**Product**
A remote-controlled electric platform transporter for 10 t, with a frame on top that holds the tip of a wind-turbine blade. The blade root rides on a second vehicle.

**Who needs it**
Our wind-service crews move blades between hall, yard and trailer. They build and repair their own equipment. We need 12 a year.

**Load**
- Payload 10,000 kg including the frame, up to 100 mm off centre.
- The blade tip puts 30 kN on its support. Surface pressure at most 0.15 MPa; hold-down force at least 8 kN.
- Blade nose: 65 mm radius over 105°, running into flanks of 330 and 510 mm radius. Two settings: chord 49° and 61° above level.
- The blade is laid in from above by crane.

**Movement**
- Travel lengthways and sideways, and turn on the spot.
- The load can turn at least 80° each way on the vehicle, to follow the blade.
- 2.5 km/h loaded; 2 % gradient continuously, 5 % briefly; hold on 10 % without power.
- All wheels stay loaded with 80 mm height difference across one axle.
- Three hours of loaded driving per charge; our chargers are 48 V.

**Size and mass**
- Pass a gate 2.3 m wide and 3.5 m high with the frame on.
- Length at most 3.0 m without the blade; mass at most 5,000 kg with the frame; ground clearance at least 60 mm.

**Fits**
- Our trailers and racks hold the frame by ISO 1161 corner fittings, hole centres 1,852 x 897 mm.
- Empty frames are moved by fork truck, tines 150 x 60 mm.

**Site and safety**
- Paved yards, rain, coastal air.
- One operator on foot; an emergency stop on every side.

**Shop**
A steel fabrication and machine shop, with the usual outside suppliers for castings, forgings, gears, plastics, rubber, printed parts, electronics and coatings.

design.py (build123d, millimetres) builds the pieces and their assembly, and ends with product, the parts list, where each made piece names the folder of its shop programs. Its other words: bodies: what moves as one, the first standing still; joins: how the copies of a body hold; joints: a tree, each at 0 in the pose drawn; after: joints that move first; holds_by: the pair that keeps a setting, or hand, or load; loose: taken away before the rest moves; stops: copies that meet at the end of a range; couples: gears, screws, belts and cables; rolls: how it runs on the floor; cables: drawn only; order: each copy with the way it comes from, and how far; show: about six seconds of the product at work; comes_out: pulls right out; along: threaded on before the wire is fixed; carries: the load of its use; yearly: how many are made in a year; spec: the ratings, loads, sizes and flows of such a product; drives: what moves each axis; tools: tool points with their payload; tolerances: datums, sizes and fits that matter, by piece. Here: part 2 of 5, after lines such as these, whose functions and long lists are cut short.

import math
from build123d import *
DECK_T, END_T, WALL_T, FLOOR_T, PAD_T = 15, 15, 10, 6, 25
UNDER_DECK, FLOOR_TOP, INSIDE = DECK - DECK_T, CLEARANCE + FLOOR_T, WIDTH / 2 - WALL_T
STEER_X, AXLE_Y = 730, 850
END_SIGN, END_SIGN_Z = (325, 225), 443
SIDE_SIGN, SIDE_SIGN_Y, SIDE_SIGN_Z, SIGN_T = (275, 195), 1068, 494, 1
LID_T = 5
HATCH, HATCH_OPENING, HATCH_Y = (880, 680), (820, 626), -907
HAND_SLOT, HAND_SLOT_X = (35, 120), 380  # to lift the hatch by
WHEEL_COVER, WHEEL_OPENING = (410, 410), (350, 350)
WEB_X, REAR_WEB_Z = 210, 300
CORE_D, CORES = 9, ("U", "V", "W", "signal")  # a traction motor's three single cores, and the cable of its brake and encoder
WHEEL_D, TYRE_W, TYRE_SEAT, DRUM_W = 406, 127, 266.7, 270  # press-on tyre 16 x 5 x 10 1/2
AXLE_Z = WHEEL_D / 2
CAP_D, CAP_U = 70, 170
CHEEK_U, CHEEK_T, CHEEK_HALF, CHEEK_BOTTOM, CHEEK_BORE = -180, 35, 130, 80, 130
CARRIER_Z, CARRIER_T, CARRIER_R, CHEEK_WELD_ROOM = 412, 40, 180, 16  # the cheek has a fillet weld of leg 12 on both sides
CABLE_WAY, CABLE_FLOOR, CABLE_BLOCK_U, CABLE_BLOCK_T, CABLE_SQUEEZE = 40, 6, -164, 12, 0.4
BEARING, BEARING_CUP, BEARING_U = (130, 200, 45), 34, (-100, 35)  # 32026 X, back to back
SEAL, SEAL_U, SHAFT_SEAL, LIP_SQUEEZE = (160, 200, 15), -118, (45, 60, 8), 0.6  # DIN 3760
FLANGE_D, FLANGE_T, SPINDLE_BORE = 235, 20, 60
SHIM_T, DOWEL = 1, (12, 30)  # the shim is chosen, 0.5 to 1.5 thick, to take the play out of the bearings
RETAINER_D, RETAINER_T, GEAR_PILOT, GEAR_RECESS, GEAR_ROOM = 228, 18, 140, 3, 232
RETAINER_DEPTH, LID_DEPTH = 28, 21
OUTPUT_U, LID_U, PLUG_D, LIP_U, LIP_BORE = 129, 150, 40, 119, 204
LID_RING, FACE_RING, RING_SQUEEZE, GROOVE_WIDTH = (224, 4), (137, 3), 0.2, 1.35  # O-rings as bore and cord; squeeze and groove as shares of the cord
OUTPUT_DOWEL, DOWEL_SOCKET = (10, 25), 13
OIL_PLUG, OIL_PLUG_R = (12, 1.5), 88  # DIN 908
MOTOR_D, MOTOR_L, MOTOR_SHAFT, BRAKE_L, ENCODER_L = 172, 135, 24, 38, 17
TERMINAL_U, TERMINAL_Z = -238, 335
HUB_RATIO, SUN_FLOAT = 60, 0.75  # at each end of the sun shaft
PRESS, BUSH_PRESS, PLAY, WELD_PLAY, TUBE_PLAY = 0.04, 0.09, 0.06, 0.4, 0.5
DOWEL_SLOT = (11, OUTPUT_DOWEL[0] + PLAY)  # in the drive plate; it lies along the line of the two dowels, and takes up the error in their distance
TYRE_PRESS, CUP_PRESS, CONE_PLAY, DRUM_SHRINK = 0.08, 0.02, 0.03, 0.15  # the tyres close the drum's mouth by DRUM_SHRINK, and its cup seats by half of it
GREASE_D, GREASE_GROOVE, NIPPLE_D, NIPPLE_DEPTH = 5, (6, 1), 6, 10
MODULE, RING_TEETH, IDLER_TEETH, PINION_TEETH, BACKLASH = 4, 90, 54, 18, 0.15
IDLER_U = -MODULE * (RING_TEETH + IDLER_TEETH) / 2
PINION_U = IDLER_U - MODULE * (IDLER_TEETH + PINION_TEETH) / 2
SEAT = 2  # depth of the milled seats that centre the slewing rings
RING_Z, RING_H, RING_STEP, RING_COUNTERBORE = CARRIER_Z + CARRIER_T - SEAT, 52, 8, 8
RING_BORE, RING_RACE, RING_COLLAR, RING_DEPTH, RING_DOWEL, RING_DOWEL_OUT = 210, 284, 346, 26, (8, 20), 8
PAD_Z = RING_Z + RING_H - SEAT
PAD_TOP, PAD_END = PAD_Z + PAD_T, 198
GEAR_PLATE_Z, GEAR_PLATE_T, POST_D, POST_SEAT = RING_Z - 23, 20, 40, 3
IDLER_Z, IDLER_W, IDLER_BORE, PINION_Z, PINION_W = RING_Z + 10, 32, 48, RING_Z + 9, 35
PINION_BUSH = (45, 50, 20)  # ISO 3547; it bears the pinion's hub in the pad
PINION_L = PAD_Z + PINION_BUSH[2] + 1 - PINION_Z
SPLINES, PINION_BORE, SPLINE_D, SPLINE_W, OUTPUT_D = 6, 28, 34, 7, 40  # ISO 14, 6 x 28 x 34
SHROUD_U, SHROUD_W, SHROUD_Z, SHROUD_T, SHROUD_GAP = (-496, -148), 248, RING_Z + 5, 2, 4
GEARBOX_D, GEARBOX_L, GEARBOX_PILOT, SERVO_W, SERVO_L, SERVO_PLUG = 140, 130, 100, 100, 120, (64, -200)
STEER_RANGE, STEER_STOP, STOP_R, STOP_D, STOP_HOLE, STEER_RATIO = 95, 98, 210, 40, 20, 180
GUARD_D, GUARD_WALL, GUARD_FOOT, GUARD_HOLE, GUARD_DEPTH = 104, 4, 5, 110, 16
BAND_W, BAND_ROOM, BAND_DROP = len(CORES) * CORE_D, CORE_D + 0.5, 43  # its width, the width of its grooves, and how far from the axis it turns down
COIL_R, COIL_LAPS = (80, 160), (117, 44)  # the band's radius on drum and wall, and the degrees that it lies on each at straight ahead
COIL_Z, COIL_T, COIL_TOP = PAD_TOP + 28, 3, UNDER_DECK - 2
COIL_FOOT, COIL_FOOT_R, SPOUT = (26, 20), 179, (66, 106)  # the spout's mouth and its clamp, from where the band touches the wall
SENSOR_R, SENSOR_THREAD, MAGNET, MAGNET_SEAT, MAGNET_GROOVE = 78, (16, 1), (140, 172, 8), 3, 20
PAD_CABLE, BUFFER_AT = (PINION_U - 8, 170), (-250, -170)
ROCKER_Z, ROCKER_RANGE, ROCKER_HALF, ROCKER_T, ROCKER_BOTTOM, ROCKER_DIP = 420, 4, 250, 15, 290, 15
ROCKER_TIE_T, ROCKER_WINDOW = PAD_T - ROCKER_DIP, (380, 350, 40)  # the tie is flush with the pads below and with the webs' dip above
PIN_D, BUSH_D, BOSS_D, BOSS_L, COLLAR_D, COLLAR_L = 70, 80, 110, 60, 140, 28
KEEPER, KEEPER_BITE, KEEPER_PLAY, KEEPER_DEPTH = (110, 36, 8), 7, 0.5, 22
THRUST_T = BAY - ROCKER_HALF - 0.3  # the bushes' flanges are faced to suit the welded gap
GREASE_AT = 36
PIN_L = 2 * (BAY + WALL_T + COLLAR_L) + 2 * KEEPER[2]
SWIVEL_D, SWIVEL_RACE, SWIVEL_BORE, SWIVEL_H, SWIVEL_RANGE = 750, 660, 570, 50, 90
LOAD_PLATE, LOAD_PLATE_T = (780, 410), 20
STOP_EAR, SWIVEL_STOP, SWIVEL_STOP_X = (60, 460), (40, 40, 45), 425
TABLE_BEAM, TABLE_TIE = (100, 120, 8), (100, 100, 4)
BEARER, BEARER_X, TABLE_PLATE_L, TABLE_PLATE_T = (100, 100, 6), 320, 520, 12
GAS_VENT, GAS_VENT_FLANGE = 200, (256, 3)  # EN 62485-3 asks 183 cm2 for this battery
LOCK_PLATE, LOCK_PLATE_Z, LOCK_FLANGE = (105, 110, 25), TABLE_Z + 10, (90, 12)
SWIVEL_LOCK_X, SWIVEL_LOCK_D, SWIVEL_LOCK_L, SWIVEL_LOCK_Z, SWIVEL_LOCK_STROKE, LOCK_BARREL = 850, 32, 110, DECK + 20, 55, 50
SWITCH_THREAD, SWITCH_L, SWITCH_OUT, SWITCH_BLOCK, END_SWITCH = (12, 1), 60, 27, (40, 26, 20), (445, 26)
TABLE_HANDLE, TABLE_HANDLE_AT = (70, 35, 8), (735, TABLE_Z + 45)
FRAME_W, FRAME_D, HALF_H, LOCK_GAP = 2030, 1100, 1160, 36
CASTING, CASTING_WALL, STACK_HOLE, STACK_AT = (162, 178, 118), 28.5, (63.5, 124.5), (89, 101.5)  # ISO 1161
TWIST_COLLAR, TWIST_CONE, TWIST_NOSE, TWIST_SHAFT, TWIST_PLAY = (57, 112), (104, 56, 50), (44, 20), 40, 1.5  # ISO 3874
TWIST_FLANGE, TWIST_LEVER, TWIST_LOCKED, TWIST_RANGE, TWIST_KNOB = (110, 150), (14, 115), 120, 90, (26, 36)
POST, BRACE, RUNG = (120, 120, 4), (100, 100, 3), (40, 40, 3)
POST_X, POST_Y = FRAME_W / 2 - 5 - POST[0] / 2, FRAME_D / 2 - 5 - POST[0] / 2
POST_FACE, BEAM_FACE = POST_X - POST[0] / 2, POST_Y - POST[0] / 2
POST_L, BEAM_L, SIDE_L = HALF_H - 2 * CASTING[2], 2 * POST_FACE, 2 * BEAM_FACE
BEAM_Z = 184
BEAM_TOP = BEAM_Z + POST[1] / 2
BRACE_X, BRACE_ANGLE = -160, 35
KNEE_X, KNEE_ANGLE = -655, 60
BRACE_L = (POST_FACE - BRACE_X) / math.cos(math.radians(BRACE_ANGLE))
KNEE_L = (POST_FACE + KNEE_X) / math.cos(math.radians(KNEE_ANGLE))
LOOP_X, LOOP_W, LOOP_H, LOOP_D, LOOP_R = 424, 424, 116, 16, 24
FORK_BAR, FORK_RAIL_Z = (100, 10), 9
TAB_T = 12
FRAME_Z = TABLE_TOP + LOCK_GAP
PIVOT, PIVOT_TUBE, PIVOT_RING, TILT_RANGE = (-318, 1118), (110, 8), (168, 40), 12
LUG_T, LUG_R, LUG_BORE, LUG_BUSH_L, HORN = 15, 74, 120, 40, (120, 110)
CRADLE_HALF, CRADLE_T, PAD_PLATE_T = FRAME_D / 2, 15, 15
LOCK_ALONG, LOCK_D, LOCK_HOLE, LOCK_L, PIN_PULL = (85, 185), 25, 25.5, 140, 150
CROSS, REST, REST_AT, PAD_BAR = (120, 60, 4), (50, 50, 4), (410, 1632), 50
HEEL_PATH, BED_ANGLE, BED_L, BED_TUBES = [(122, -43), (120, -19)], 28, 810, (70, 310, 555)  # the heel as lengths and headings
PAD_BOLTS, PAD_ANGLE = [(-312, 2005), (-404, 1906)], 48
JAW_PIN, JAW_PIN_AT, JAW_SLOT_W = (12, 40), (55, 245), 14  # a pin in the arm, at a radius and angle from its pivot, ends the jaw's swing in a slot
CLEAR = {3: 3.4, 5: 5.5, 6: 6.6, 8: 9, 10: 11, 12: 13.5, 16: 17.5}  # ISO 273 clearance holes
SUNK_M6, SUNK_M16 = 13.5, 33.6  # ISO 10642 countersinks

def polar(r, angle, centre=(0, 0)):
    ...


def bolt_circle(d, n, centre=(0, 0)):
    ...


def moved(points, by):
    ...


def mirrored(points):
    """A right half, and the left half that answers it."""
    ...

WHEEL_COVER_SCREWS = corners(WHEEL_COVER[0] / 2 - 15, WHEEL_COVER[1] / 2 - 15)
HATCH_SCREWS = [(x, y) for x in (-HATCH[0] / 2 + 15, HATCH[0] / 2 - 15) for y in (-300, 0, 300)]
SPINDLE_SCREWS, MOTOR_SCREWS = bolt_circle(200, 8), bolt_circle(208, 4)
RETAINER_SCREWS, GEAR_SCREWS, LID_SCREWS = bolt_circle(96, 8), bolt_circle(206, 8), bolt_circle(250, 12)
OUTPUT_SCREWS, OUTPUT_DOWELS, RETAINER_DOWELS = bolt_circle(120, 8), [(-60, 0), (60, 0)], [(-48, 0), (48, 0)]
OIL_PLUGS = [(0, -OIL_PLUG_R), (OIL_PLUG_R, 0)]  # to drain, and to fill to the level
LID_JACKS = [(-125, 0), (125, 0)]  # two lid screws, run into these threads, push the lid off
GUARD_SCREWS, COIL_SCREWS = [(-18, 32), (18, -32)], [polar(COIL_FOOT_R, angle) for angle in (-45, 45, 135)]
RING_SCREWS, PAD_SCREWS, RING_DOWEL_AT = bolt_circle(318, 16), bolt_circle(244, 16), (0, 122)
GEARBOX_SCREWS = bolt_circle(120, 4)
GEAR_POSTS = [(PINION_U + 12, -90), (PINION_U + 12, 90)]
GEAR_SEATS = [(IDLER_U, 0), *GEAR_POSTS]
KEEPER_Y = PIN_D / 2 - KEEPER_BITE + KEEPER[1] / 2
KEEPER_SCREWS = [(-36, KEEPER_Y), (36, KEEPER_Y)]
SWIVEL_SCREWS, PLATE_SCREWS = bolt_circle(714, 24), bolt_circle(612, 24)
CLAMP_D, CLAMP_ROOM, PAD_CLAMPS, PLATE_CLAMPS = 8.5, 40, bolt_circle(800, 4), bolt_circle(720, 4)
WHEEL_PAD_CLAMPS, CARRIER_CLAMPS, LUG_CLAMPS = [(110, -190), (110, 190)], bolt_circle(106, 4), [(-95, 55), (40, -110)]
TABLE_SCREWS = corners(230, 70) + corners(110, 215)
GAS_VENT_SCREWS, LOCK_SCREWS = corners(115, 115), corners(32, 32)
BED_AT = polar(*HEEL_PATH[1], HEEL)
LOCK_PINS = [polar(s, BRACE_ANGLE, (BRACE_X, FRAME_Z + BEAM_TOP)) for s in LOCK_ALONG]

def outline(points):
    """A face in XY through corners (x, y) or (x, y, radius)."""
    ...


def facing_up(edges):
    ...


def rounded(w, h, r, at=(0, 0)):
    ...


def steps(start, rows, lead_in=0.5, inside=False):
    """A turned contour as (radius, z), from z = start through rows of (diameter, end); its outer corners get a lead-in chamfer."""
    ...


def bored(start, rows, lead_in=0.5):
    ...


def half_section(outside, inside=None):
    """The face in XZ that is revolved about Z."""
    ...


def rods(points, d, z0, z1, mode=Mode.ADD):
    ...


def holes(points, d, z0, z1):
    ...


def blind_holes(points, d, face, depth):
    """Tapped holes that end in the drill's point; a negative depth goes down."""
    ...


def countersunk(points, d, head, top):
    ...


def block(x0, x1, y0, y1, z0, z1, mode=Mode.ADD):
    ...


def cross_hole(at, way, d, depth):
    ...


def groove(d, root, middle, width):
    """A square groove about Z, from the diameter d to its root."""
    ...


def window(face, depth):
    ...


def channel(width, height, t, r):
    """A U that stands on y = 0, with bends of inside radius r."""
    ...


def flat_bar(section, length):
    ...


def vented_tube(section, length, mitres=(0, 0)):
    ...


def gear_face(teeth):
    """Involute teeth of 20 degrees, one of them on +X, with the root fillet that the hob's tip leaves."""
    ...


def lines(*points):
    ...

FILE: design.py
def make_hatch():
    with BuildPart() as p:
        extrude(rounded(*HATCH, 15), LID_T)
        for x in (-HAND_SLOT_X, HAND_SLOT_X):
            window(rounded(*HAND_SLOT, HAND_SLOT[0] / 2, (x, 0)), LID_T)
        countersunk(HATCH_SCREWS, 6, SUNK_M6, LID_T)
    return p.part


def make_wheel_cover():
    with BuildPart() as p:
        extrude(rounded(*WHEEL_COVER, 15), LID_T)
        countersunk(WHEEL_COVER_SCREWS, 6, SUNK_M6, LID_T)
    return p.part


def make_end_sign():
    with BuildPart() as p:
        extrude(rounded(*END_SIGN, 3), SIGN_T)
    return p.part


def make_side_sign():
    with BuildPart() as p:
        extrude(rounded(*SIDE_SIGN, 3), SIGN_T)
    return p.part


# ---------------------------------------------------------------- rocker
def make_rocker_web():  # its middle dips under the cable lanes
    tip = STEER_X + PAD_END
    with BuildPart() as p:
        extrude(outline(mirrored([(420, ROCKER_BOTTOM, 200), (tip, ROCKER_Z, 20), (tip, PAD_TOP), (200, PAD_TOP, 40), (150, PAD_TOP - ROCKER_DIP, 40)])), ROCKER_T)
        holes([(0, ROCKER_Z)], BOSS_D, 0, ROCKER_T)
        for x in (-400, -220, 220, 400):
            holes([(x, (ROCKER_BOTTOM + PAD_TOP) / 2)], 100, 0, ROCKER_T)
    return p.part


def make_rocker_tie():  # carries the top flange on from pad to pad; the steering motors' cables drop through its window
    x, y = WEB_X + WALL_T, ROCKER_HALF - ROCKER_T
    with BuildPart() as p:
        extrude(outline(mirrored([(x, -y), (x, y)])), ROCKER_TIE_T)
        window(rounded(*ROCKER_WINDOW), ROCKER_TIE_T)
    return p.part


ROCKER_BOSS = steps(0, [(BOSS_D - WELD_PLAY, ROCKER_T), (BOSS_D + 20, BOSS_L)], 1), bored(0, [(BUSH_D, BOSS_L)], 1)
PIVOT_BOSS = steps(0, [(BOSS_D - WELD_PLAY, WALL_T), (COLLAR_D, WALL_T + COLLAR_L)], 1), bored(0, [(PIN_D, WALL_T + COLLAR_L)], 1)
# a bush's bore is turned wider by its interference, and closes to size when it is pressed in
ROCKER_BUSH = steps(-THRUST_T, [(BOSS_D - 6, 0), (BUSH_D + BUSH_PRESS, BOSS_L)]), bored(-THRUST_T, [(PIN_D + BUSH_PRESS, BOSS_L)], 1)
ROCKER_GROOVE = (PIN_D, PIN_D + 2 * GREASE_GROOVE[1], GREASE_AT, GREASE_GROOVE[0])
BOSS_NIPPLE, BUSH_INLET = (0, -BOSS_D / 2 - 10, GREASE_AT), (0, -(BUSH_D + BUSH_PRESS) / 2, GREASE_AT)
ROCKER_PIN = (steps(0, [(PIN_D - PLAY, PIN_L)], 2),)
KEEPER_Z = PIN_L - 2 * KEEPER[2]


def turned(contours):
    with BuildPart() as p:
        revolve(half_section(*contours), Axis.Z)
    return p.part


def make_rocker_boss():
    with BuildPart() as p:
        revolve(half_section(*ROCKER_BOSS), Axis.Z)
        cross_hole(BOSS_NIPPLE, (0, 1, 0), NIPPLE_D, BOSS_D / 2)
    return p.part

def make_pivot_boss():
    with BuildPart() as p:
        revolve(half_section(*PIVOT_BOSS), Axis.Z)
        blind_holes(KEEPER_SCREWS, 10, WALL_T + COLLAR_L, -KEEPER_DEPTH)
    return p.part


def make_rocker_bush():
    with BuildPart() as p:
        revolve(half_section(*ROCKER_BUSH), Axis.Z)
        groove(*ROCKER_GROOVE)
        cross_hole(BUSH_INLET, (0, 1, 0), GREASE_D, BUSH_D / 2)
    return p.part


def make_rocker_pin():
    with BuildPart() as p:
        revolve(half_section(*ROCKER_PIN), Axis.Z)
        block(-PIN_D, PIN_D, PIN_D / 2 - KEEPER_BITE, PIN_D, KEEPER_Z - KEEPER_PLAY, KEEPER_Z + KEEPER[2] + KEEPER_PLAY, Mode.SUBTRACT)
    return p.part


def make_keeper():
    with BuildPart() as p:
        extrude(rounded(*KEEPER[:2], 4, (0, KEEPER_Y + KEEPER_PLAY)), KEEPER[2])
        holes(KEEPER_SCREWS, CLEAR[10], 0, KEEPER[2])
    return p.part


BUFFER_X = STEER_X + BUFFER_AT[0]
BUFFER_H = (UNDER_DECK - ROCKER_Z - (BUFFER_X + 20) * math.sin(math.radians(ROCKER_RANGE))) / math.cos(math.radians(ROCKER_RANGE)) + ROCKER_Z - PAD_TOP


def make_rocker_buffer():
    return turned(([(5, -20), (5, 0), (25, 0), (25, 4), (20, BUFFER_H)],))


# ---------------------------------------------------------------- wheel carrier
CABLE_WAY_U = (CHEEK_U - CHEEK_WELD_ROOM, CABLE_WAY / 4)  # its open end, and the centre of its round one
CABLE_WAY_H = CARRIER_T - SEAT - CABLE_FLOOR
CABLE_WAY_Z = RING_Z - CABLE_WAY_H / 2


def make_carrier_plate():  # the floor of its cable way keeps the cables, and the magnet ring, from the tyre
    tail, end = CABLE_WAY_U
    with BuildPart() as p:
        rods([(0, 0)], 2 * CARRIER_R, 0, CARRIER_T)
        extrude(rounded(-tail, 2 * CHEEK_HALF, CHEEK_WELD_ROOM, (tail / 2, 0)), CARRIER_T)
        window(Pos(0, 0, CABLE_FLOOR) * rounded(CABLE_WAY - 2 * tail, CABLE_WAY, CABLE_WAY / 2, (end + tail, 0)), CARRIER_T)
        for d, depth in ((RING_COLLAR, SEAT), (MAGNET[1], SEAT + MAGNET_SEAT)):
            groove(d, MAGNET[1] - 2 * MAGNET_GROOVE, CARRIER_T, 2 * depth)
        holes(CARRIER_CLAMPS, CLAMP_D, 0, CARRIER_T)
        blind_holes(RING_SCREWS, 12, CARRIER_T - SEAT, -RING_DEPTH)
        blind_holes(GUARD_SCREWS, 6, CARRIER_T, -GUARD_DEPTH)
    return p.part


def make_cable_block():  # a pair of them is squeezed on to the band under the slewing ring, and another, glued in, in the pan's spout
    x = (CABLE_WAY + CABLE_SQUEEZE) / 2
    with BuildPart() as p:
        block(-x, x, -CABLE_WAY_H / 2 - CABLE_SQUEEZE, 0, -CABLE_BLOCK_T / 2, CABLE_BLOCK_T / 2)
        extrude(rounded(BAND_W, CORE_D, CORE_D / 2), CABLE_BLOCK_T, both=True, mode=Mode.SUBTRACT)
    return p.part


def make_cheek():
    top, bottom = CARRIER_Z - AXLE_Z, CHEEK_BOTTOM - AXLE_Z
    with BuildPart() as p:
        extrude(outline(mirrored([(CHEEK_HALF, bottom, 115), (CHEEK_HALF, top)])), CHEEK_T)
        holes([(0, 0)], CHEEK_BORE, 0, CHEEK_T)
        holes(SPINDLE_SCREWS, CLEAR[16], 0, CHEEK_T)
        holes(MOTOR_SCREWS, 10, 0, CHEEK_T)
    return p.part


# ---------------------------------------------------------------- hub: its pieces are turned about Z, with z = u but for tyres and cap
FLANGE_U, DRUM_END = CHEEK_U + CHEEK_T, DRUM_W / 2
SHOULDERS = (BEARING_U[0] + BEARING[2], BEARING_U[1] - BEARING[2])
GEAR_U = BEARING_U[1] + RETAINER_T
SPINDLE_END, SHAFT_SEAL_U = BEARING_U[1] - SHIM_T, CHEEK_U + 14
DOWEL_U = GEAR_U - GEAR_RECESS - DOWEL[1]
# the cones slide on the standing spindle, and the cups are pressed into the turning drum
CONE_SEAT, CUP_SEAT = BEARING[0] - CONE_PLAY, BEARING[1] - CUP_PRESS
SPINDLE = (steps(CHEEK_U + 5, [(CHEEK_BORE - PLAY, FLANGE_U), (FLANGE_D, FLANGE_U + FLANGE_T), (SEAL[0], BEARING_U[0]), (CONE_SEAT, SPINDLE_END)], 1),
           bored(CHEEK_U + 5, [(SHAFT_SEAL[1], SHAFT_SEAL_U + SHAFT_SEAL[2]), (SPINDLE_BORE - 6, BEARING_U[1] - 10), (SPINDLE_BORE, SPINDLE_END)], 1))
# the drum has no shoulder and the lid is smaller than it, so that tyres are pressed off and on with the hub shut
DRUM = (steps(-DRUM_END, [(TYRE_SEAT + TYRE_PRESS, DRUM_END)], 1),
        bored(-DRUM_END, [(FLANGE_D + 8, SEAL_U - 3), (CUP_SEAT, SHOULDERS[0]), (BEARING[1] - 16, SHOULDERS[1]), (CUP_SEAT, SHOULDERS[1] + BEARING_CUP + 2), (GEAR_ROOM, DRUM_END)], 1))
RETAINER = steps(BEARING_U[1] - 6, [(SPINDLE_BORE - PLAY, BEARING_U[1]), (RETAINER_D, GEAR_U)]), bored(BEARING_U[1] - 6, [(48, GEAR_U - GEAR_RECESS), (GEAR_PILOT, GEAR_U)])
HUB_LID = steps(LIP_U, [(GEAR_ROOM - DRUM_SHRINK - PLAY, DRUM_END), (266, LID_U)], 1), bored(LIP_U, [(LIP_BORE, OUTPUT_U), (PLUG_D, LID_U)])
LID_RING_U = (LIP_U + DRUM_END) / 2
LID_GROOVE = (GEAR_ROOM, GEAR_ROOM - 2 * (1 - RING_SQUEEZE) * LID_RING[1], LID_RING_U, GROOVE_WIDTH * LID_RING[1])
FACE_GROOVE = (sum(FACE_RING), round(GROOVE_WIDTH * FACE_RING[1]), (1 - RING_SQUEEZE) * FACE_RING[1])  # middle diameter, width, depth
HUB_CAP = (steps(LID_U - 14, [(PLUG_D + 2 * PRESS, LID_U), (CAP_D, CAP_U)], 1)[:-2] + [(CAP_D / 2, CAP_U - 6), (CAP_D / 2 - 8, CAP_U)],)


def make_spindle():
    with BuildPart() as p:
        revolve(half_section(*SPINDLE), Axis.Z)
        holes(SPINDLE_SCREWS, 16, FLANGE_U, FLANGE_U + FLANGE_T)
        blind_holes(RETAINER_SCREWS, 12, SPINDLE_END, -RETAINER_DEPTH)
        blind_holes(RETAINER_DOWELS, DOWEL[0], SPINDLE_END, DOWEL_U - 2 - SPINDLE_END)
    return p.part


def make_wheel_drum():
    with BuildPart() as p:
        revolve(half_section(*DRUM), Axis.Z)
        blind_holes(LID_SCREWS, 8, DRUM_END, -LID_DEPTH)
    return p.part


def make_retainer():
    with BuildPart() as p:
        revolve(half_section(*RETAINER), Axis.Z)
        holes(RETAINER_SCREWS, CLEAR[12], BEARING_U[1], GEAR_U)
        holes(RETAINER_DOWELS, DOWEL[0], BEARING_U[1], GEAR_U)
        holes(GEAR_SCREWS, 10, BEARING_U[1], GEAR_U)
    return p.part


def make_bearing_shim():
    with BuildPart() as p:
        rods([(0, 0)], BEARING[0] - 3, 0, SHIM_T)
        holes([(0, 0)], SPINDLE_BORE + 1, 0, SHIM_T)
        holes(RETAINER_SCREWS + RETAINER_DOWELS, CLEAR[12], 0, SHIM_T)
    return p.part


def make_hub_lid():
    with BuildPart() as p:
        revolve(half_section(*HUB_LID), Axis.Z)
        groove(*LID_GROOVE)
        holes(LID_SCREWS, CLEAR[8], DRUM_END, LID_U)
        holes(LID_JACKS, 8, DRUM_END, LID_U)
    return p.part


def make_drive_plate():  # its face ring keeps the oil from the screws, the dowels and the cap
    d, width, depth = FACE_GROOVE
    with BuildPart() as p:
        add(make_hub_lid())
        groove(d + width, d - width, OUTPUT_U + depth / 2, depth)
        holes(OIL_PLUGS, OIL_PLUG[0], OUTPUT_U, LID_U)
        holes(OUTPUT_SCREWS, CLEAR[10], OUTPUT_U, LID_U)
        blind_holes(OUTPUT_DOWELS, OUTPUT_DOWEL[0], OUTPUT_U, DOWEL_SOCKET)
        with BuildSketch(Plane.XY.offset(OUTPUT_U)), Locations(OUTPUT_DOWELS[1]):
            SlotOverall(*DOWEL_SLOT)
        extrude(amount=DOWEL_SOCKET, mode=Mode.SUBTRACT)
    return p.part


def make_hub_cap():
    return turned(HUB_CAP)


def make_tyre():  # its steel band is sold 0.4 under the seat's size, and is drawn stretched, as it sits flush with the drum's end
    seat, tread, half = TYRE_SEAT / 2, WHEEL_D / 2, TYRE_W / 2
    with BuildPart() as p:
        revolve(Plane.XZ * outline([(seat, -half), (seat + 12, -half), (tread, 7 - half, 12), (tread, half - 7, 12), (seat + 12, half), (seat, half)]), Axis.Z)
    return p.part


def make_bearing_cone():  # with its rollers; z = 0 is its back face
    bore, _, w = BEARING
    return turned(([(78, 0), (78, 4), (93, 6), (96, w - BEARING_CUP), (87, w - 3), (74, w - 1), (74, w)], bored(0, [(bore, w)], 2)))


def make_bearing_cup():
    _, outside, w = BEARING
    return turned((steps(w - BEARING_CUP, [(outside, w)], 1.5), [(96.05, w - BEARING_CUP), (87.05, w - 3), (87.05, w)]))


def make_lip_seal(bore, outside, w):
    r, lip = bore / 2, bore / 2 - LIP_SQUEEZE
    with BuildPart() as p:
        revolve(Plane.XZ * outline([(r + 2, 0), (outside / 2, 0), (outside / 2, w), (outside / 2 - 2, w), (outside / 2 - 2, 2), (r + 4, 2), (r + 2, w - 1), (lip, w - 3)]), Axis.Z)
    return p.part


def make_spindle_cap():  # closes an idle spindle, in place of the shaft seal
    _, outside, w = SHAFT_SEAL
    with BuildPart() as p:
        rods([(0, 0)], outside, 0, w)
        holes([(0, 0)], outside - 4, 2, w)
    return p.part


def make_o_ring(bore, cord):
    with BuildPart() as p:
        Torus((bore + cord) / 2, cord / 2)
    return p.part


def make_oil_plug():
    with BuildPart() as p:
        revolve(half_section(steps(-12, [(OIL_PLUG[0], 0), (17, 4.5)])), Axis.Z)
        window(Pos(0, 0, -2.5) * hexagon(6), 7)
    return p.part


def make_hub_ring_gear():  # teeth left out
    with BuildPart() as p:
        revolve(half_section(steps(GEAR_U - 2.5, [(GEAR_PILOT - PLAY, GEAR_U), (RETAINER_D, GEAR_U + 12), (186, OUTPUT_U - 8)]),
                             bored(GEAR_U - 2.5, [(120, GEAR_U + 11), (30, GEAR_U + 15), (164, OUTPUT_U - 17), (150.2, OUTPUT_U - 8)])), Axis.Z)
        holes(GEAR_SCREWS, CLEAR[10], GEAR_U, GEAR_U + 12)
    return p.part


def make_hub_planets():  # both stages, each of three planets, on the output carrier
    with BuildPart() as p:
        rods([(0, 0)], 150, OUTPUT_U - 18, OUTPUT_U)
        rods(bolt_circle(100, 3), 62, GEAR_U + 38, OUTPUT_U - 18)
        rods([(0, 0)], 130, GEAR_U + 34, GEAR_U + 38)
        rods([(0, 0)], 36, GEAR_U + 38, OUTPUT_U - 20)
        rods(bolt_circle(94, 3), 68, GEAR_U + 17, GEAR_U + 34)
        holes(OUTPUT_SCREWS + OUTPUT_DOWELS, 10, OUTPUT_U - 17, OUTPUT_U)
    return p.part


MOTOR_TAIL, SHAFT_END, KEY_W = CHEEK_U - MOTOR_L, CHEEK_U + 48, 8  # DIN 6885 key


def make_sun_shaft():  # floats between the motor shaft's end and the planet carrier; its sleeve has the seal's lead-in of 20 degrees, DIN 3760
    start, floor, r, lead = CHEEK_U + 8, SHAFT_END + SUN_FLOAT, SHAFT_SEAL[0] / 2, 1.75
    with BuildPart() as p:
        revolve(half_section([(r - lead, start), (r, start + lead / math.tan(math.radians(20))), (r, floor + 8), (12, floor + 8), (12, GEAR_U + 34 - SUN_FLOAT)]), Axis.Z)
        holes([(0, 0)], MOTOR_SHAFT, start, floor)
        block(0, MOTOR_SHAFT / 2 + 3.3, -KEY_W / 2, KEY_W / 2, start, floor, Mode.SUBTRACT)
    return p.part


TRACTION_SOCKETS = {"motor": (-CORE_D / 2, 34), "signal": (22, 17)}


def make_traction_frame():  # with two keyed sockets on its terminal box
    top = TERMINAL_Z - AXLE_Z
    with BuildPart() as p:
        revolve(half_section(steps(MOTOR_TAIL, [(MOTOR_D, CHEEK_U), (CHEEK_BORE - PLAY, CHEEK_U + 4)], 1), bored(MOTOR_TAIL, [(52, MOTOR_TAIL + 15), (146, CHEEK_U - 13), (52, CHEEK_U + 4)])), Axis.Z)
        for k in range(4):
            extrude(Pos(0, 0, CHEEK_U - 12) * Rot(0, 0, 45 + 90 * k) * rounded(40, 26, 8, (97, 0)), 12)
        holes(MOTOR_SCREWS, CLEAR[10], CHEEK_U - 12, CHEEK_U)
        block(-36, 40, 76, top - 12, TERMINAL_U - 40, TERMINAL_U + 36)
        for x, d in TRACTION_SOCKETS.values():
            add(Solid.make_cylinder(d / 2, 12, Plane((x, top - 12, TERMINAL_U), z_dir=(0, 1, 0))))
    return p.part


def make_traction_stator():
    with BuildPart() as p:
        revolve(Plane.XZ * outline([(43, MOTOR_TAIL + 35), (46, MOTOR_TAIL + 35), (46, MOTOR_TAIL + 18, 8), (69, MOTOR_TAIL + 18, 8), (69, MOTOR_TAIL + 35), (73, MOTOR_TAIL + 35),
                                    (73, CHEEK_U - 33), (69, CHEEK_U - 33), (69, CHEEK_U - 16, 8), (46, CHEEK_U - 16, 8), (46, CHEEK_U - 33), (43, CHEEK_U - 33)]), Axis.Z)
    return p.part


def make_traction_rotor():  # with its shaft, key and brake disc
    tail = MOTOR_TAIL - BRAKE_L - ENCODER_L + 4
    with BuildPart() as p:
        revolve(half_section(steps(tail, [(12, MOTOR_TAIL - BRAKE_L), (25, MOTOR_TAIL - 11), (104, MOTOR_TAIL - 4), (25, MOTOR_TAIL + 15), (32, MOTOR_TAIL + 33), (85, CHEEK_U - 31),
                                          (32, CHEEK_U - 13), (25, CHEEK_U + 6), (MOTOR_SHAFT - 0.02, SHAFT_END)])), Axis.Z)
        block(0, MOTOR_SHAFT / 2 + 3, -KEY_W / 2 + 0.01, KEY_W / 2 - 0.01, CHEEK_U + 12, SHAFT_END - 4)
    return p.part


def make_motor_bearing():  # 6205
    return turned((steps(0, [(52, 15)], 1), bored(0, [(25.04, 15)], 1)))


def make_traction_brake():  # its two screws draw the armature off, for towing
    with BuildPart() as p:
        revolve(half_section(steps(-BRAKE_L, [(128, 0)], 2), bored(-BRAKE_L, [(30, -11.3), (110, -3.7), (30, 0)])), Axis.Z)
        for y in (-48, 48):
            extrude(Pos(0, y, -BRAKE_L - 4) * hexagon(10), 4)
    return p.part


def make_traction_encoder():
    with BuildPart() as p:
        revolve(half_section(steps(-ENCODER_L, [(58, 0)], 2)), Axis.Z)
        holes([(0, 0)], 12.4, 3 - ENCODER_L, 0)
    return p.part


# ---------------------------------------------------------------- steering
def race(d, z0, z1, ball, side):
    """The half of a slewing ring's contour that faces its mate; the ball row is drawn on the inner ring"""
    r, z = d / 2 + side, (z0 + z1) / 2
    reach = ball / 2 + 0.1 * (side > 0)
    half = math.sqrt(reach**2 - 1)
    return r, [Edge.make_three_point_arc((r, z - half), (d / 2 + reach, z), (r, z + half))], z - half, z + half


def ring_section(d, far, z0, z1, height, ball, side):
    r, arc, low, high = race(d, 0, height, ball, side)
    return Plane.XZ * facing_up(arc + lines((r, high), (r, z1), (far / 2, z1), (far / 2, z0), (r, z0), (r, low)))


def make_steering_ring_outer():
    top = RING_H - RING_STEP
    with BuildPart() as p:
        extrude(Pos(0, 0, 6) * gear_face(RING_TEETH), top - 6)
        holes([(0, 0)], RING_COLLAR - 10, 0, top)
        revolve(ring_section(RING_RACE, RING_COLLAR - 2 * PLAY, 0, top, RING_H, 14, 1), Axis.Z)
        holes(RING_SCREWS, CLEAR[12], 0, top)
        holes(RING_SCREWS, 20, top - RING_COUNTERBORE, top)
    return p.part


def make_steering_ring_inner():
    with BuildPart() as p:
        revolve(ring_section(RING_RACE, RING_BORE, RING_STEP, RING_H, RING_H, 14, -1 - PLAY), Axis.Z)
        chamfer(p.faces().sort_by(Axis.Z)[-1].outer_wire().edges(), 0.5)
        holes(PAD_SCREWS, 12, RING_H - 28, RING_H)
        holes([RING_DOWEL_AT], RING_DOWEL[0] + 0.2, RING_H - RING_DOWEL_OUT - 2, RING_H)
    return p.part


# grease goes from a nipple in the plate's edge along the idler pin's screw, through the pin, and into the bush's groove
PLATE_NOSE, PLATE_FLANK = (IDLER_U + 36, 50), (PINION_U + 30, 128)
FLANK_ANGLE = math.degrees(math.atan2(PLATE_NOSE[0] - PLATE_FLANK[0], PLATE_FLANK[1] - PLATE_NOSE[1]))
NIPPLE_WAY = (*polar(1, 180 - FLANK_ANGLE), 0)
NIPPLE_REACH = (IDLER_U - PLATE_NOSE[0]) * NIPPLE_WAY[0] + PLATE_NOSE[1] * NIPPLE_WAY[1]
PLATE_NIPPLE = (*polar(NIPPLE_REACH, -FLANK_ANGLE, (IDLER_U, 0)), GEAR_PLATE_T / 2 - 1)


def make_gear_plate():
    side = [(*PLATE_NOSE, 20), (*PLATE_FLANK, 40), (PINION_U - GEARBOX_D / 2 - 2, 110, 40)]
    with BuildPart() as p:
        extrude(outline([*side, *((x, -y, r) for x, y, r in reversed(side))]), GEAR_PLATE_T)
        holes([(PINION_U, 0)], GEARBOX_PILOT, 0, GEAR_PLATE_T)
        holes(moved(GEARBOX_SCREWS, (PINION_U, 0)), CLEAR[10], 0, GEAR_PLATE_T)
        holes(GEAR_SEATS, CLEAR[16], 0, GEAR_PLATE_T)
        holes(GEAR_SEATS, POST_D, GEAR_PLATE_T - POST_SEAT, GEAR_PLATE_T)
        cross_hole(PLATE_NIPPLE, NIPPLE_WAY, GREASE_D, NIPPLE_REACH)
        cross_hole(PLATE_NIPPLE, NIPPLE_WAY, NIPPLE_D, NIPPLE_DEPTH)
    return p.part


GEAR_FLOOR = GEAR_PLATE_Z + GEAR_PLATE_T
POST_ENDS = (GEAR_FLOOR - POST_SEAT, PAD_Z + POST_SEAT)
POST_BORE = bored(POST_ENDS[0], [(CLEAR[16], POST_ENDS[1])])
GEAR_POST = steps(POST_ENDS[0], [(POST_D - PLAY, POST_ENDS[1])]), POST_BORE
IDLER_COLLAR = (IDLER_Z + IDLER_W + 0.2, PAD_Z - 1)
IDLER_PIN = steps(POST_ENDS[0], [(POST_D - PLAY, IDLER_COLLAR[0]), (56, IDLER_COLLAR[1]), (POST_D - PLAY, POST_ENDS[1])]), POST_BORE
IDLER_FLANGE, PIN_OUTLET = 60, (0, -POST_D / 2, IDLER_Z + 10)
IDLER_BUSH = steps(GEAR_FLOOR + 0.1, [(IDLER_FLANGE, IDLER_Z), (IDLER_BORE + BUSH_PRESS, IDLER_Z + IDLER_W)]), bored(GEAR_FLOOR + 0.1, [(POST_D + BUSH_PRESS, IDLER_Z + IDLER_W)], 1)
IDLER_GROOVE = (POST_D, POST_D + 2 * GREASE_GROOVE[1], PIN_OUTLET[2], GREASE_GROOVE[0])
END_WASHER = steps(0, [(42, 5)]), bored(0, [(CLEAR[10], 5)])
STEERING_STOP = (steps(CARRIER_Z + 3, [(STOP_D, PAD_Z), (STOP_HOLE - WELD_PLAY, PAD_TOP - 5)], 1),)
SHROUD_H = PAD_Z - 1 - SHROUD_Z


def make_steering_stop():
    return turned(STEERING_STOP)


def make_gear_shroud():  # closes pinion, idler and both meshes in, up to the pad
    (far, near), t, y = SHROUD_U, SHROUD_T, SHROUD_W / 2 - 2 * SHROUD_T
    with BuildPart() as p:
        extrude(Plane.YZ.offset(far + 2 * t) * channel(SHROUD_W, SHROUD_H, t, t), near - far - 2 * t)
        extrude(Plane.XZ * outline([(far, SHROUD_H), (far, 0, 2 * t), (near, 0), (near, t), (far + t, t, t), (far + t, SHROUD_H)]), y, both=True)
        holes([(0, 0)], MODULE * (RING_TEETH + 2) + 2 * SHROUD_GAP, 0, t)
        holes([(IDLER_U, 0)], IDLER_FLANGE + SHROUD_GAP, 0, t)
        holes([(PINION_U, 0)], OUTPUT_D + SHROUD_GAP, 0, t)
        holes(GEAR_POSTS, POST_D + 0.2, 0, t)
        holes(moved(GEARBOX_SCREWS, (PINION_U, 0)), 17, 0, t)
    return p.part


def make_gear_post():
    return turned(GEAR_POST)


def make_idler_pin():
    with BuildPart() as p:
        revolve(half_section(*IDLER_PIN), Axis.Z)
        cross_hole(PIN_OUTLET, (0, 1, 0), GREASE_D, POST_D / 2)
    return p.part


def make_idler_bush():
    with BuildPart() as p:
        revolve(half_section(*IDLER_BUSH), Axis.Z)
        groove(*IDLER_GROOVE)
    return p.part


def make_end_washer():
    return turned(END_WASHER)


CARRIER_TOP, COIL_FLOOR, DRUM_R = CARRIER_Z + CARRIER_T, COIL_Z + COIL_T, COIL_R[0] - BAND_ROOM / 2
BAND_Z, INLET_R = COIL_FLOOR + 0.5 + BAND_W / 2, (COIL_R[0] ** 2 - BAND_DROP**2) / (2 * COIL_R[0])
INLET_ANGLE = math.degrees(math.atan2(BAND_DROP, INLET_R))
INLET = (INLET_R, 180 - INLET_ANGLE)
# the band's middle from the wall inwards: along the wall, two half circles, along the drum, and into it
COIL = [(COIL_R[1], COIL_LAPS[1]), ((3 * COIL_R[1] + COIL_R[0]) / 4, 180), ((COIL_R[1] + 3 * COIL_R[0]) / 4, 180), (COIL_R[0], COIL_LAPS[0]), INLET]
SPOUT_ANGLE = INLET_ANGLE - sum(COIL_LAPS)
AT_SPOUT = Rot(0, 0, SPOUT_ANGLE) * Pos(COIL_R[1], 0)


def make_cable_guard():  # turns with a driven carrier: its stem leads the band up through the pad, and its drum winds it
    r, seat = GUARD_D / 2, CARRIER_TOP + GUARD_FOOT
    with BuildPart() as p:
        revolve(half_section([(r, CARRIER_TOP), (r, COIL_Z), (DRUM_R, COIL_Z), (DRUM_R, COIL_TOP)], [(0, CARRIER_TOP), (0, seat), (r - GUARD_WALL, seat), (r - GUARD_WALL, COIL_TOP)]), Axis.Z)
        window(Pos(0, 0, COIL_FLOOR) * band(polar(COIL_R[0], INLET_ANGLE), INLET_ANGLE + 90, [INLET], (-BAND_ROOM / 2, BAND_ROOM / 2)), COIL_TOP - COIL_FLOOR)
        window(Pos(0, 0, CARRIER_TOP) * rounded(CABLE_WAY, CABLE_WAY, CORE_D), GUARD_FOOT)
        holes(GUARD_SCREWS, CLEAR[6], CARRIER_TOP, seat)
        holes([polar((r - GUARD_WALL + DRUM_R) / 2, angle) for angle in range(120, 391, 22)], DRUM_R - r - GUARD_WALL, COIL_Z, COIL_TOP)
    return p.part

def make_cable_pan():  # stands on the pad over the angle sensor, and bears the band
    wall, (mouth, clamp), t = 2 * COIL_R[1] + BAND_ROOM, SPOUT, COIL_T
    x, y, half = CABLE_WAY_H / 2, CABLE_BLOCK_T / 2, BAND_ROOM / 2
    with BuildPart() as p:
        rods([(0, 0)], wall + 2 * t, COIL_Z, COIL_TOP)
        rods(COIL_SCREWS, COIL_FOOT[0], PAD_TOP, COIL_FLOOR)
        with Locations(AT_SPOUT):
            block(-x - t, half + t, -clamp, 0, COIL_Z, COIL_TOP)
            block(-x - t, x + t, -clamp - y - t, -clamp + y + t, PAD_TOP, COIL_TOP)
            block(-half, half, -2 * clamp, 0, COIL_FLOOR, COIL_TOP, Mode.SUBTRACT)
            block(-x, half, -mouth, 0, COIL_FLOOR, COIL_TOP, Mode.SUBTRACT)
            block(-x, x, -clamp - y, -clamp + y, BAND_Z - (CABLE_WAY + CABLE_SQUEEZE) / 2, COIL_TOP, Mode.SUBTRACT)
        holes([(0, 0)], wall, COIL_FLOOR, COIL_TOP)
        holes([(0, 0)], 2 * DRUM_R + t, COIL_Z, COIL_FLOOR)
        holes(COIL_SCREWS, COIL_FOOT[1], PAD_TOP + GUARD_FOOT, COIL_FLOOR)
        holes(COIL_SCREWS, CLEAR[6], PAD_TOP, COIL_FLOOR)
    return p.part


def make_washer(d, bore, t):
    return turned((steps(0, [(d, t)], 0.1), bored(0, [(bore, t)], 0.1)))


def chamfered_bore(d, length):
    contour = bored(0, [(d, length)])
    revolve(half_section(contour), Axis.Z, mode=Mode.SUBTRACT)


def make_idler():
    with BuildPart() as p:
        extrude(gear_face(IDLER_TEETH), IDLER_W)
        chamfered_bore(IDLER_BORE, IDLER_W)
    return p.part


def splines(d, width, r):
    """The corners of straight-sided splines, with their tips rounded to r and their roots inside the bore."""
    tooth = [(PINION_BORE / 2 - 3, -width / 2), (d / 2, -width / 2, r), (d / 2, width / 2, r), (PINION_BORE / 2 - 3, width / 2)]
    return [(*polar(math.hypot(x, y), math.degrees(math.atan2(y, x)) + k * 360 / SPLINES), *rest) for k in range(SPLINES) for x, y, *rest in tooth]


SPLINE_WAYS = splines(SPLINE_D + 0.4, SPLINE_W, 0.5)


PINION_HUB = PINION_BUSH[0] - PLAY


def make_pinion():  # borne on both sides: below by the gearbox, and above by its hub
    with BuildPart() as p:
        extrude(gear_face(PINION_TEETH), PINION_W)
        revolve(half_section(steps(0, [(PINION_HUB, PINION_L)], 1)), Axis.Z)
        chamfered_bore(PINION_BORE, PINION_L)
        window(outline(SPLINE_WAYS), PINION_L)
    return p.part


def make_pinion_bush():
    bore, outside, length = PINION_BUSH
    return turned((steps(0, [(outside, length)]), bored(0, [(bore, length)])))


SHAFT_SHOULDER = PINION_Z - GEAR_PLATE_Z
SHAFT_TIP = SHAFT_SHOULDER + PINION_W - 0.5


# the steering gear motor hangs from z = 0
def make_steering_gearbox():
    with BuildPart() as p:
        revolve(half_section(steps(-GEARBOX_L, [(GEARBOX_D, 0), (GEARBOX_PILOT - PLAY, 4)], 1), bored(-GEARBOX_L, [(16, 8 - GEARBOX_L), (116, -34), (OUTPUT_D + 0.1, 4)])), Axis.Z)
        holes(GEARBOX_SCREWS, 10, -18, 0)
    return p.part


def make_steering_output():  # the output shaft, with the planets of three stages
    with BuildPart() as p:
        revolve(half_section(steps(-44, [(108, -34.1), (OUTPUT_D, SHAFT_SHOULDER), (PINION_BORE - 0.02, SHAFT_TIP)])), Axis.Z)
        extrude(Pos(0, 0, SHAFT_SHOULDER) * outline(splines(SPLINE_D, SPLINE_W - 0.04, 0.6)), SHAFT_TIP - SHAFT_SHOULDER - 1)
        for z in (-44, -70, -96):
            rods(bolt_circle(65, 3), 49, z - 21, z)
        for z in (-65, -91):
            rods([(0, 0)], 100, z - 5, z)
        holes([(0, 0)], 10, SHAFT_TIP - 25, SHAFT_TIP)
    return p.part


SERVO_END = -GEARBOX_L - SERVO_L


def make_steering_stator():
    with BuildPart() as p:
        extrude(Pos(0, 0, SERVO_END) * rounded(SERVO_W, SERVO_W, 22), SERVO_L)
        holes([(0, 0)], 52, SERVO_END + 14, -GEARBOX_L - 14)
        holes([(0, 0)], 14.1, SERVO_END, -GEARBOX_L)
        add(Solid.make_cylinder(13, SERVO_PLUG[0] - SERVO_W / 2, Plane((0, SERVO_W / 2, SERVO_PLUG[1]), z_dir=(0, 1, 0))))
    return p.part


def make_steering_rotor():
    return turned((steps(SERVO_END - 48, [(14, SERVO_END - 12), (70, SERVO_END - 6), (14, SERVO_END + 14.1), (20, SERVO_END + 22), (50, -GEARBOX_L - 22), (20, -GEARBOX_L - 14.1), (14, -98)]),))


def make_steering_brake():
    return turned((steps(SERVO_END - 32, [(92, SERVO_END)], 1), bored(SERVO_END - 32, [(16, SERVO_END - 12.3), (74, SERVO_END - 5.7), (16, SERVO_END)])))


def make_steering_encoder():
    with BuildPart() as p:
        revolve(half_section(steps(SERVO_END - 54, [(70, SERVO_END - 32)], 2)), Axis.Z)
        holes([(0, 0)], 14.4, SERVO_END - 49, SERVO_END - 32)
    return p.part


MAGNET_Z = RING_Z - MAGNET_SEAT
SENSOR_H, SENSOR_TIP = 26, MAGNET_Z + MAGNET[2] + 1.5 - PAD_TOP


def make_magnet_ring():
    return turned((steps(0, [(MAGNET[1] - PLAY, MAGNET[2])]), bored(0, [(MAGNET[0], MAGNET[2])])))


def make_angle_sensor():  # screwed in to its gap of 1.5, and held there by its lock nut
    with BuildPart() as p:
        rods([(0, 0)], SENSOR_THREAD[0], SENSOR_TIP, SENSOR_H)
        extrude(hexagon(24), 8)
    return p.part


def hexagon(flats):
    return outline([polar(flats / math.sqrt(3), 30 + 60 * k) for k in range(6)])


# ---------------------------------------------------------------- turntable
def make_swivel_ring_outer():
    top = SWIVEL_H - RING_STEP
    with BuildPart() as p:
        revolve(ring_section(SWIVEL_RACE, SWIVEL_D - 2 * PLAY, 0, top, SWIVEL_H, 18, 1), Axis.Z)
        holes(SWIVEL_SCREWS, CLEAR[16], 0, top)
        holes(SWIVEL_SCREWS, 26, top - 17, top)
    return p.part


def make_swivel_ring_inner():
    with BuildPart() as p:
        revolve(ring_section(SWIVEL_RACE, SWIVEL_BORE, RING_STEP, SWIVEL_H, SWIVEL_H, 18, -1 - PLAY), Axis.Z)
        holes(PLATE_SCREWS, 16, SWIVEL_H - 30, SWIVEL_H)
    return p.part


def make_load_plate():
    with BuildPart() as p:
        rods([(0, 0)], LOAD_PLATE[0], 0, LOAD_PLATE_T)
        extrude(outline(mirrored([(STOP_EAR[0] / 2, 0), (STOP_EAR[0] / 2, STOP_EAR[1], 8)])), LOAD_PLATE_T)
        holes([(0, 0)], LOAD_PLATE[1], 0, LOAD_PLATE_T)
        holes([(0, 0)], SWIVEL_RACE - 2, 0, SEAT)
        countersunk(PLATE_SCREWS, 16, SUNK_M16, LOAD_PLATE_T)
        holes(TABLE_SCREWS, 16, 0, LOAD_PLATE_T)
        holes(PLATE_CLAMPS, CLAMP_D, 0, LOAD_PLATE_T)
    return p.part


def make_swivel_stop():
    with BuildPart() as p:
        block(-SWIVEL_STOP[0] / 2, SWIVEL_STOP[0] / 2, -SWIVEL_STOP[1] / 2, SWIVEL_STOP[1] / 2, 0, SWIVEL_STOP[2])
    return p.part


TABLE_BEAM_L, TABLE_TIE_L = FRAME_W - 2 * CASTING[0], FRAME_D - 2 * CASTING[1]


def make_table_beam():
    return vented_tube(TABLE_BEAM, TABLE_BEAM_L)


def make_table_tie():
    return vented_tube(TABLE_TIE, TABLE_TIE_L)


def make_table_bearer():
    return vented_tube(BEARER, SIDE_L)


def make_table_plate():
    with BuildPart() as p:
        extrude(rounded(2 * BEARER_X - BEARER[0], TABLE_PLATE_L, 10), TABLE_PLATE_T)
        holes(TABLE_SCREWS, CLEAR[16], 0, TABLE_PLATE_T)
        holes([(0, 0)], GAS_VENT, 0, TABLE_PLATE_T)
        holes(GAS_VENT_SCREWS, 6, 0, TABLE_PLATE_T)
    return p.part


def make_gas_vent():  # lets the charging gas out at the highest point over the battery, and keeps the rain off
    (side, t), r = GAS_VENT_FLANGE, GAS_VENT / 2
    with BuildPart() as p:
        extrude(rounded(side, side, 10), t)
        rods([(0, 0)], GAS_VENT + 4, 0, 25)
        rods(bolt_circle(GAS_VENT + 12, 4), 10, 0, 64)
        holes([(0, 0)], GAS_VENT, 0, 25)
        revolve(half_section([(r + 40, 58), (r + 40, 66)], [(r + 38, 58), (r + 38, 64), (0, 64), (0, 66)]), Axis.Z)
        holes(GAS_VENT_SCREWS, CLEAR[6], 0, t)
    return p.part


def make_table_handle():  # it slants upwards from the rear beam
    length, reach, d = TABLE_HANDLE
    x, slant = length / 2, Plane.XY.rotated((45, 0, 0))
    with BuildPart() as p:
        with BuildLine(slant) as path:
            FilletPolyline((-x, -d), (-x, reach), (x, reach), (x, -d), radius=10)
        with BuildSketch(Plane(path.line @ 0, z_dir=path.line % 0)):
            Circle(d / 2)
        sweep(path=path.line)
        split(bisect_by=Plane.XY)
    return p.part


def make_lock_plate():  # welded to the right tie
    reach, y = POST_X - TABLE_TIE[0] / 2 - SWIVEL_LOCK_X, LOCK_PLATE[1] / 2
    with BuildPart() as p:
        extrude(outline([(reach, -y), (reach, y), (reach - LOCK_PLATE[0], y, 20), (reach - LOCK_PLATE[0], -y, 20)]), LOCK_PLATE[2])
        holes([(0, 0)], LOCK_BARREL + 0.5, 0, LOCK_PLATE[2])
        holes(LOCK_SCREWS, 12, 0, LOCK_PLATE[2])
    return p.part


LOCK_SEAT, LOCK_SHOULDER = LOCK_PLATE_Z + LOCK_PLATE[2], SWIVEL_LOCK_Z + SWIVEL_LOCK_L
LOCK_TOP = LOCK_SHOULDER + 10


def make_lock_housing():  # its spring and its catch are left out
    side, t = LOCK_FLANGE
    with BuildPart() as p:
        extrude(Pos(0, 0, LOCK_SEAT) * rounded(side, side, 10), t)
        revolve(half_section(steps(SWIVEL_LOCK_Z, [(LOCK_BARREL, LOCK_TOP)], 1)), Axis.Z)
        holes([(0, 0)], SWIVEL_LOCK_D + 0.1, SWIVEL_LOCK_Z, LOCK_SHOULDER)
        holes([(0, 0)], 16.2, LOCK_SHOULDER, LOCK_TOP)
        holes(LOCK_SCREWS, CLEAR[12], LOCK_SEAT, LOCK_SEAT + t)
    return p.part


def make_swivel_lock():
    knob, r = LOCK_TOP + SWIVEL_LOCK_STROKE, SWIVEL_LOCK_D / 2
    return turned(([(r - 2, SWIVEL_LOCK_Z), (r, SWIVEL_LOCK_Z + 4), (r, LOCK_SHOULDER), (8, LOCK_SHOULDER), (8, knob), *steps(knob, [(50, knob + 16)], 3)],))


def make_switch_block():  # under the deck, beside the swivel lock's slot
    w, h, t = SWITCH_BLOCK
    with BuildPart() as p:
        block(-w / 2, w / 2, -h / 2, h / 2, -t, 0)
        holes([(0, 0)], SWITCH_THREAD[0], -t, 0)
    return p.part


def make_proximity_switch():  # with its lock nut
    with BuildPart() as p:
        revolve(half_section(steps(SWITCH_OUT - SWITCH_L, [(SWITCH_THREAD[0], SWITCH_OUT)])), Axis.Z)
        extrude(hexagon(17), 4)
    return p.part


# ---------------------------------------------------------------- blade frame
def corner_casting(hand):
    """ISO 1161: the stacking hole looks along +Z, the end hole along -Y and the side hole along X to the given hand."""
    (w, length, h), roof = CASTING, CASTING[2] / 2 - CASTING_WALL
    x, y = hand * (w / 2 - STACK_AT[0]), STACK_AT[1] - length / 2
    with BuildPart() as p:
        Box(w, length, h)
        chamfer(p.edges(), 4)
        block(hand * (11 - w / 2), hand * (w / 2 - 19), 20.5 - length / 2, length / 2 - 11, 11 - h / 2, roof, Mode.SUBTRACT)
        window(Pos(0, 0, roof) * rounded(*STACK_HOLE, STACK_HOLE[0] / 2, (x, y)), CASTING_WALL)
        window(Plane.XZ.offset(length / 2 - 22) * rounded(51, 74, 25.5, (x, -7)), 22)
        extrude(Plane.YZ.offset(hand * (w / 2 - 20)) * rounded(79.5, 50, 25, (y, roof - 25.2)), hand * 20, mode=Mode.SUBTRACT)
    return p.part


def make_right_casting():
    return corner_casting(1)


def make_left_casting():
    return corner_casting(-1)


TWIST_REACH = CASTING_WALL + TWIST_PLAY


def make_twistlock_body():  # its flange lies between two castings, and its collars stand in their holes with 3 of play across and 6 along
    reach, d = TWIST_REACH - 0.3, TWIST_LEVER[0]
    ends = [(TWIST_LOCKED - TWIST_RANGE, -90), (TWIST_LOCKED, 90)]
    flanks = [polar(d / 2, angle + side, polar(r, angle)) for (angle, side), radii in zip(ends, ((0, 150), (150, 0))) for r in radii]
    with BuildPart() as p:
        extrude(rounded(*TWIST_FLANGE, 30), LOCK_GAP)
        extrude(Pos(0, 0, -reach) * rounded(*TWIST_COLLAR, TWIST_COLLAR[0] / 2), LOCK_GAP + 2 * reach)
        holes([(0, 0)], TWIST_SHAFT + 0.2, -reach, LOCK_GAP + reach)
        window(Pos(0, 0, (LOCK_GAP - d) / 2 - 1) * outline(flanks), d + 2)
    return p.part


AT_LEVER = Location(Plane((0, 0, LOCK_GAP / 2), z_dir=(*polar(1, TWIST_LOCKED), 0)))


def make_stacking_cone():  # the twistlock's shaft, with a tapered cone at each end and its lever; drawn locked, across the holes
    length, w, h = TWIST_CONE
    with BuildPart() as p:
        rods([(0, 0)], TWIST_SHAFT, -TWIST_REACH, LOCK_GAP + TWIST_REACH)
        for z, way in ((-TWIST_REACH, -1), (LOCK_GAP + TWIST_REACH, 1)):
            extrude(Pos(0, 0, z) * rounded(length, w, 20), way * 10)
            loft([Pos(0, 0, z + way * 10) * rounded(length, w, 20), Pos(0, 0, z + way * h) * rounded(*TWIST_NOSE, 8)])
        add(AT_LEVER * Solid.make_cylinder(TWIST_LEVER[0] / 2, TWIST_LEVER[1]))
    return p.part


def make_twistlock_knob():
    d, length = TWIST_KNOB
    with BuildPart() as p:
        revolve(Plane.XZ * outline([(0, -12), (d / 2, -12, 4), (d / 2, length - 12, 10), (0, length - 12)]), Axis.Z)
        holes([(0, 0)], TWIST_LEVER[0], -12, 0)
    return p.part


BRACE_MITRES, KNEE_MITRES = (BRACE_ANGLE - 90, BRACE_ANGLE), (90 - KNEE_ANGLE, -KNEE_ANGLE)


def make_post():
    return vented_tube(POST, POST_L)


def make_cross_beam():
    return vented_tube(POST, BEAM_L)


def make_side_beam():
    return vented_tube(POST, SIDE_L)


def make_rung():
    return vented_tube(RUNG, SIDE_L)


FORK_WEB_Z = FORK_RAIL_Z + FORK_BAR[1] / 2
FORK_WEB_L = BEAM_Z - POST[1] / 2 - FORK_WEB_Z


def make_fork_rail():
    return flat_bar(FORK_BAR, TABLE_TIE_L)


def make_fork_web():
    return flat_bar(FORK_BAR, FORK_WEB_L)


def make_long_brace():
    with BuildPart() as p:
        add(vented_tube(BRACE, BRACE_L, BRACE_MITRES))
        holes([(s, 0) for s in LOCK_ALONG], LOCK_HOLE, -BRACE[1], BRACE[1])
    return p.part


def make_knee_brace():
    return vented_tube(BRACE, KNEE_L, KNEE_MITRES)


def on_brace(x, above=0):
    """A point on or above the long brace's upper face."""
    a = math.radians(BRACE_ANGLE)
    return x, BEAM_TOP + (x - BRACE_X) * math.tan(a) + BRACE[0] / 2 / math.cos(a) + above


def make_rest_tab():
    left, top = REST_AT[0] - REST[0] / 2, REST_AT[1] - REST[1] / 2 - FRAME_Z
    with BuildPart() as p:
        extrude(outline([on_brace(left), on_brace(580), (*on_brace(580, 36), 5), (*on_brace(555, 53), 5), (*on_brace(555, 16), 6), (*on_brace(505, 16), 20), (left + REST[0] + 10, top, 20), (left, top, 5)]), TAB_T)
    return p.part


def make_fork_loop():
    x = LOOP_W / 2
    with BuildPart() as p:
        with BuildLine() as path:
            FilletPolyline((-x, 0), (-x, LOOP_H), (x, LOOP_H), (x, 0), radius=LOOP_R)
        with BuildSketch(Plane((-x, 0, 0), z_dir=(0, 1, 0))):
            Circle(LOOP_D / 2)
        sweep(path=path.line)
    return p.part


def make_pivot_lug():  # its horn meets the side of the first bed tube, and ends the cradle's tilt
    foot, flank = FRAME_Z + BEAM_Z - 40 - PIVOT[1], BED_ANGLE + TILT_RANGE - 90
    corner = turned_back(polar(BED_TUBES[0] - CROSS[0] / 2, BED_ANGLE, BED_AT), -TILT_RANGE)
    root, tip = (polar((y - corner[1]) / math.sin(math.radians(flank)), flank, corner) for y in (LUG_R, HORN[1]))
    with BuildPart() as p:
        extrude(outline([(LUG_R, foot, 10), (LUG_R, LUG_R, LUG_R), (*root, 5), (*tip, 4), (-HORN[0], LUG_R + 12, 20), (-HORN[0], foot, 10)]), LUG_T)
        holes([(0, 0)], LUG_BORE, 0, LUG_T)
        holes(LUG_CLAMPS, CLAMP_D, 0, LUG_T)
    return p.part


PIVOT_BUSH = steps(0, [(LUG_BORE + BUSH_PRESS, LUG_T), (LUG_BORE + 15, LUG_BUSH_L)]), bored(0, [(PIVOT_TUBE[0] + TUBE_PLAY, LUG_BUSH_L)], 1)
RING = steps(0, [PIVOT_RING], 3), bored(0, [(PIVOT_TUBE[0] + TUBE_PLAY, PIVOT_RING[1])], 1)
PIVOT_TUBE_L, RING_Y = 2 * (CRADLE_HALF + CRADLE_T + PIVOT_RING[1]), (CRADLE_HALF + CRADLE_T, BEAM_FACE - LUG_BUSH_L - PIVOT_RING[1] - 0.2)
RING_HOLE = (-PIVOT_RING[0] / 2, 0, PIVOT_RING[1] / 2)
DOG_HOLES = [(-PIVOT_TUBE[0] / 2, 0, PIVOT_TUBE_L / 2 + s * (y + PIVOT_RING[1] / 2)) for s in (-1, 1) for y in RING_Y]


def make_pivot_bush():
    return turned(PIVOT_BUSH)


# ---------------------------------------------------------------- cradle: its flat pieces are drawn about the pivot
def from_pivot(points):
    return moved(points, (-PIVOT[0], -PIVOT[1]))


def turned_back(point, angle):
    """The place on the cradle that comes to this point when it is tilted by the angle."""
    x, y = from_pivot([point])[0]
    return polar(math.hypot(x, y), math.degrees(math.atan2(y, x)) - angle)


CRADLE_LOCKS = from_pivot(LOCK_PINS) + [turned_back(LOCK_PINS[1], TILT_RANGE)]
JAW_STOP = polar(*JAW_PIN_AT, PAD_BOLTS[1])
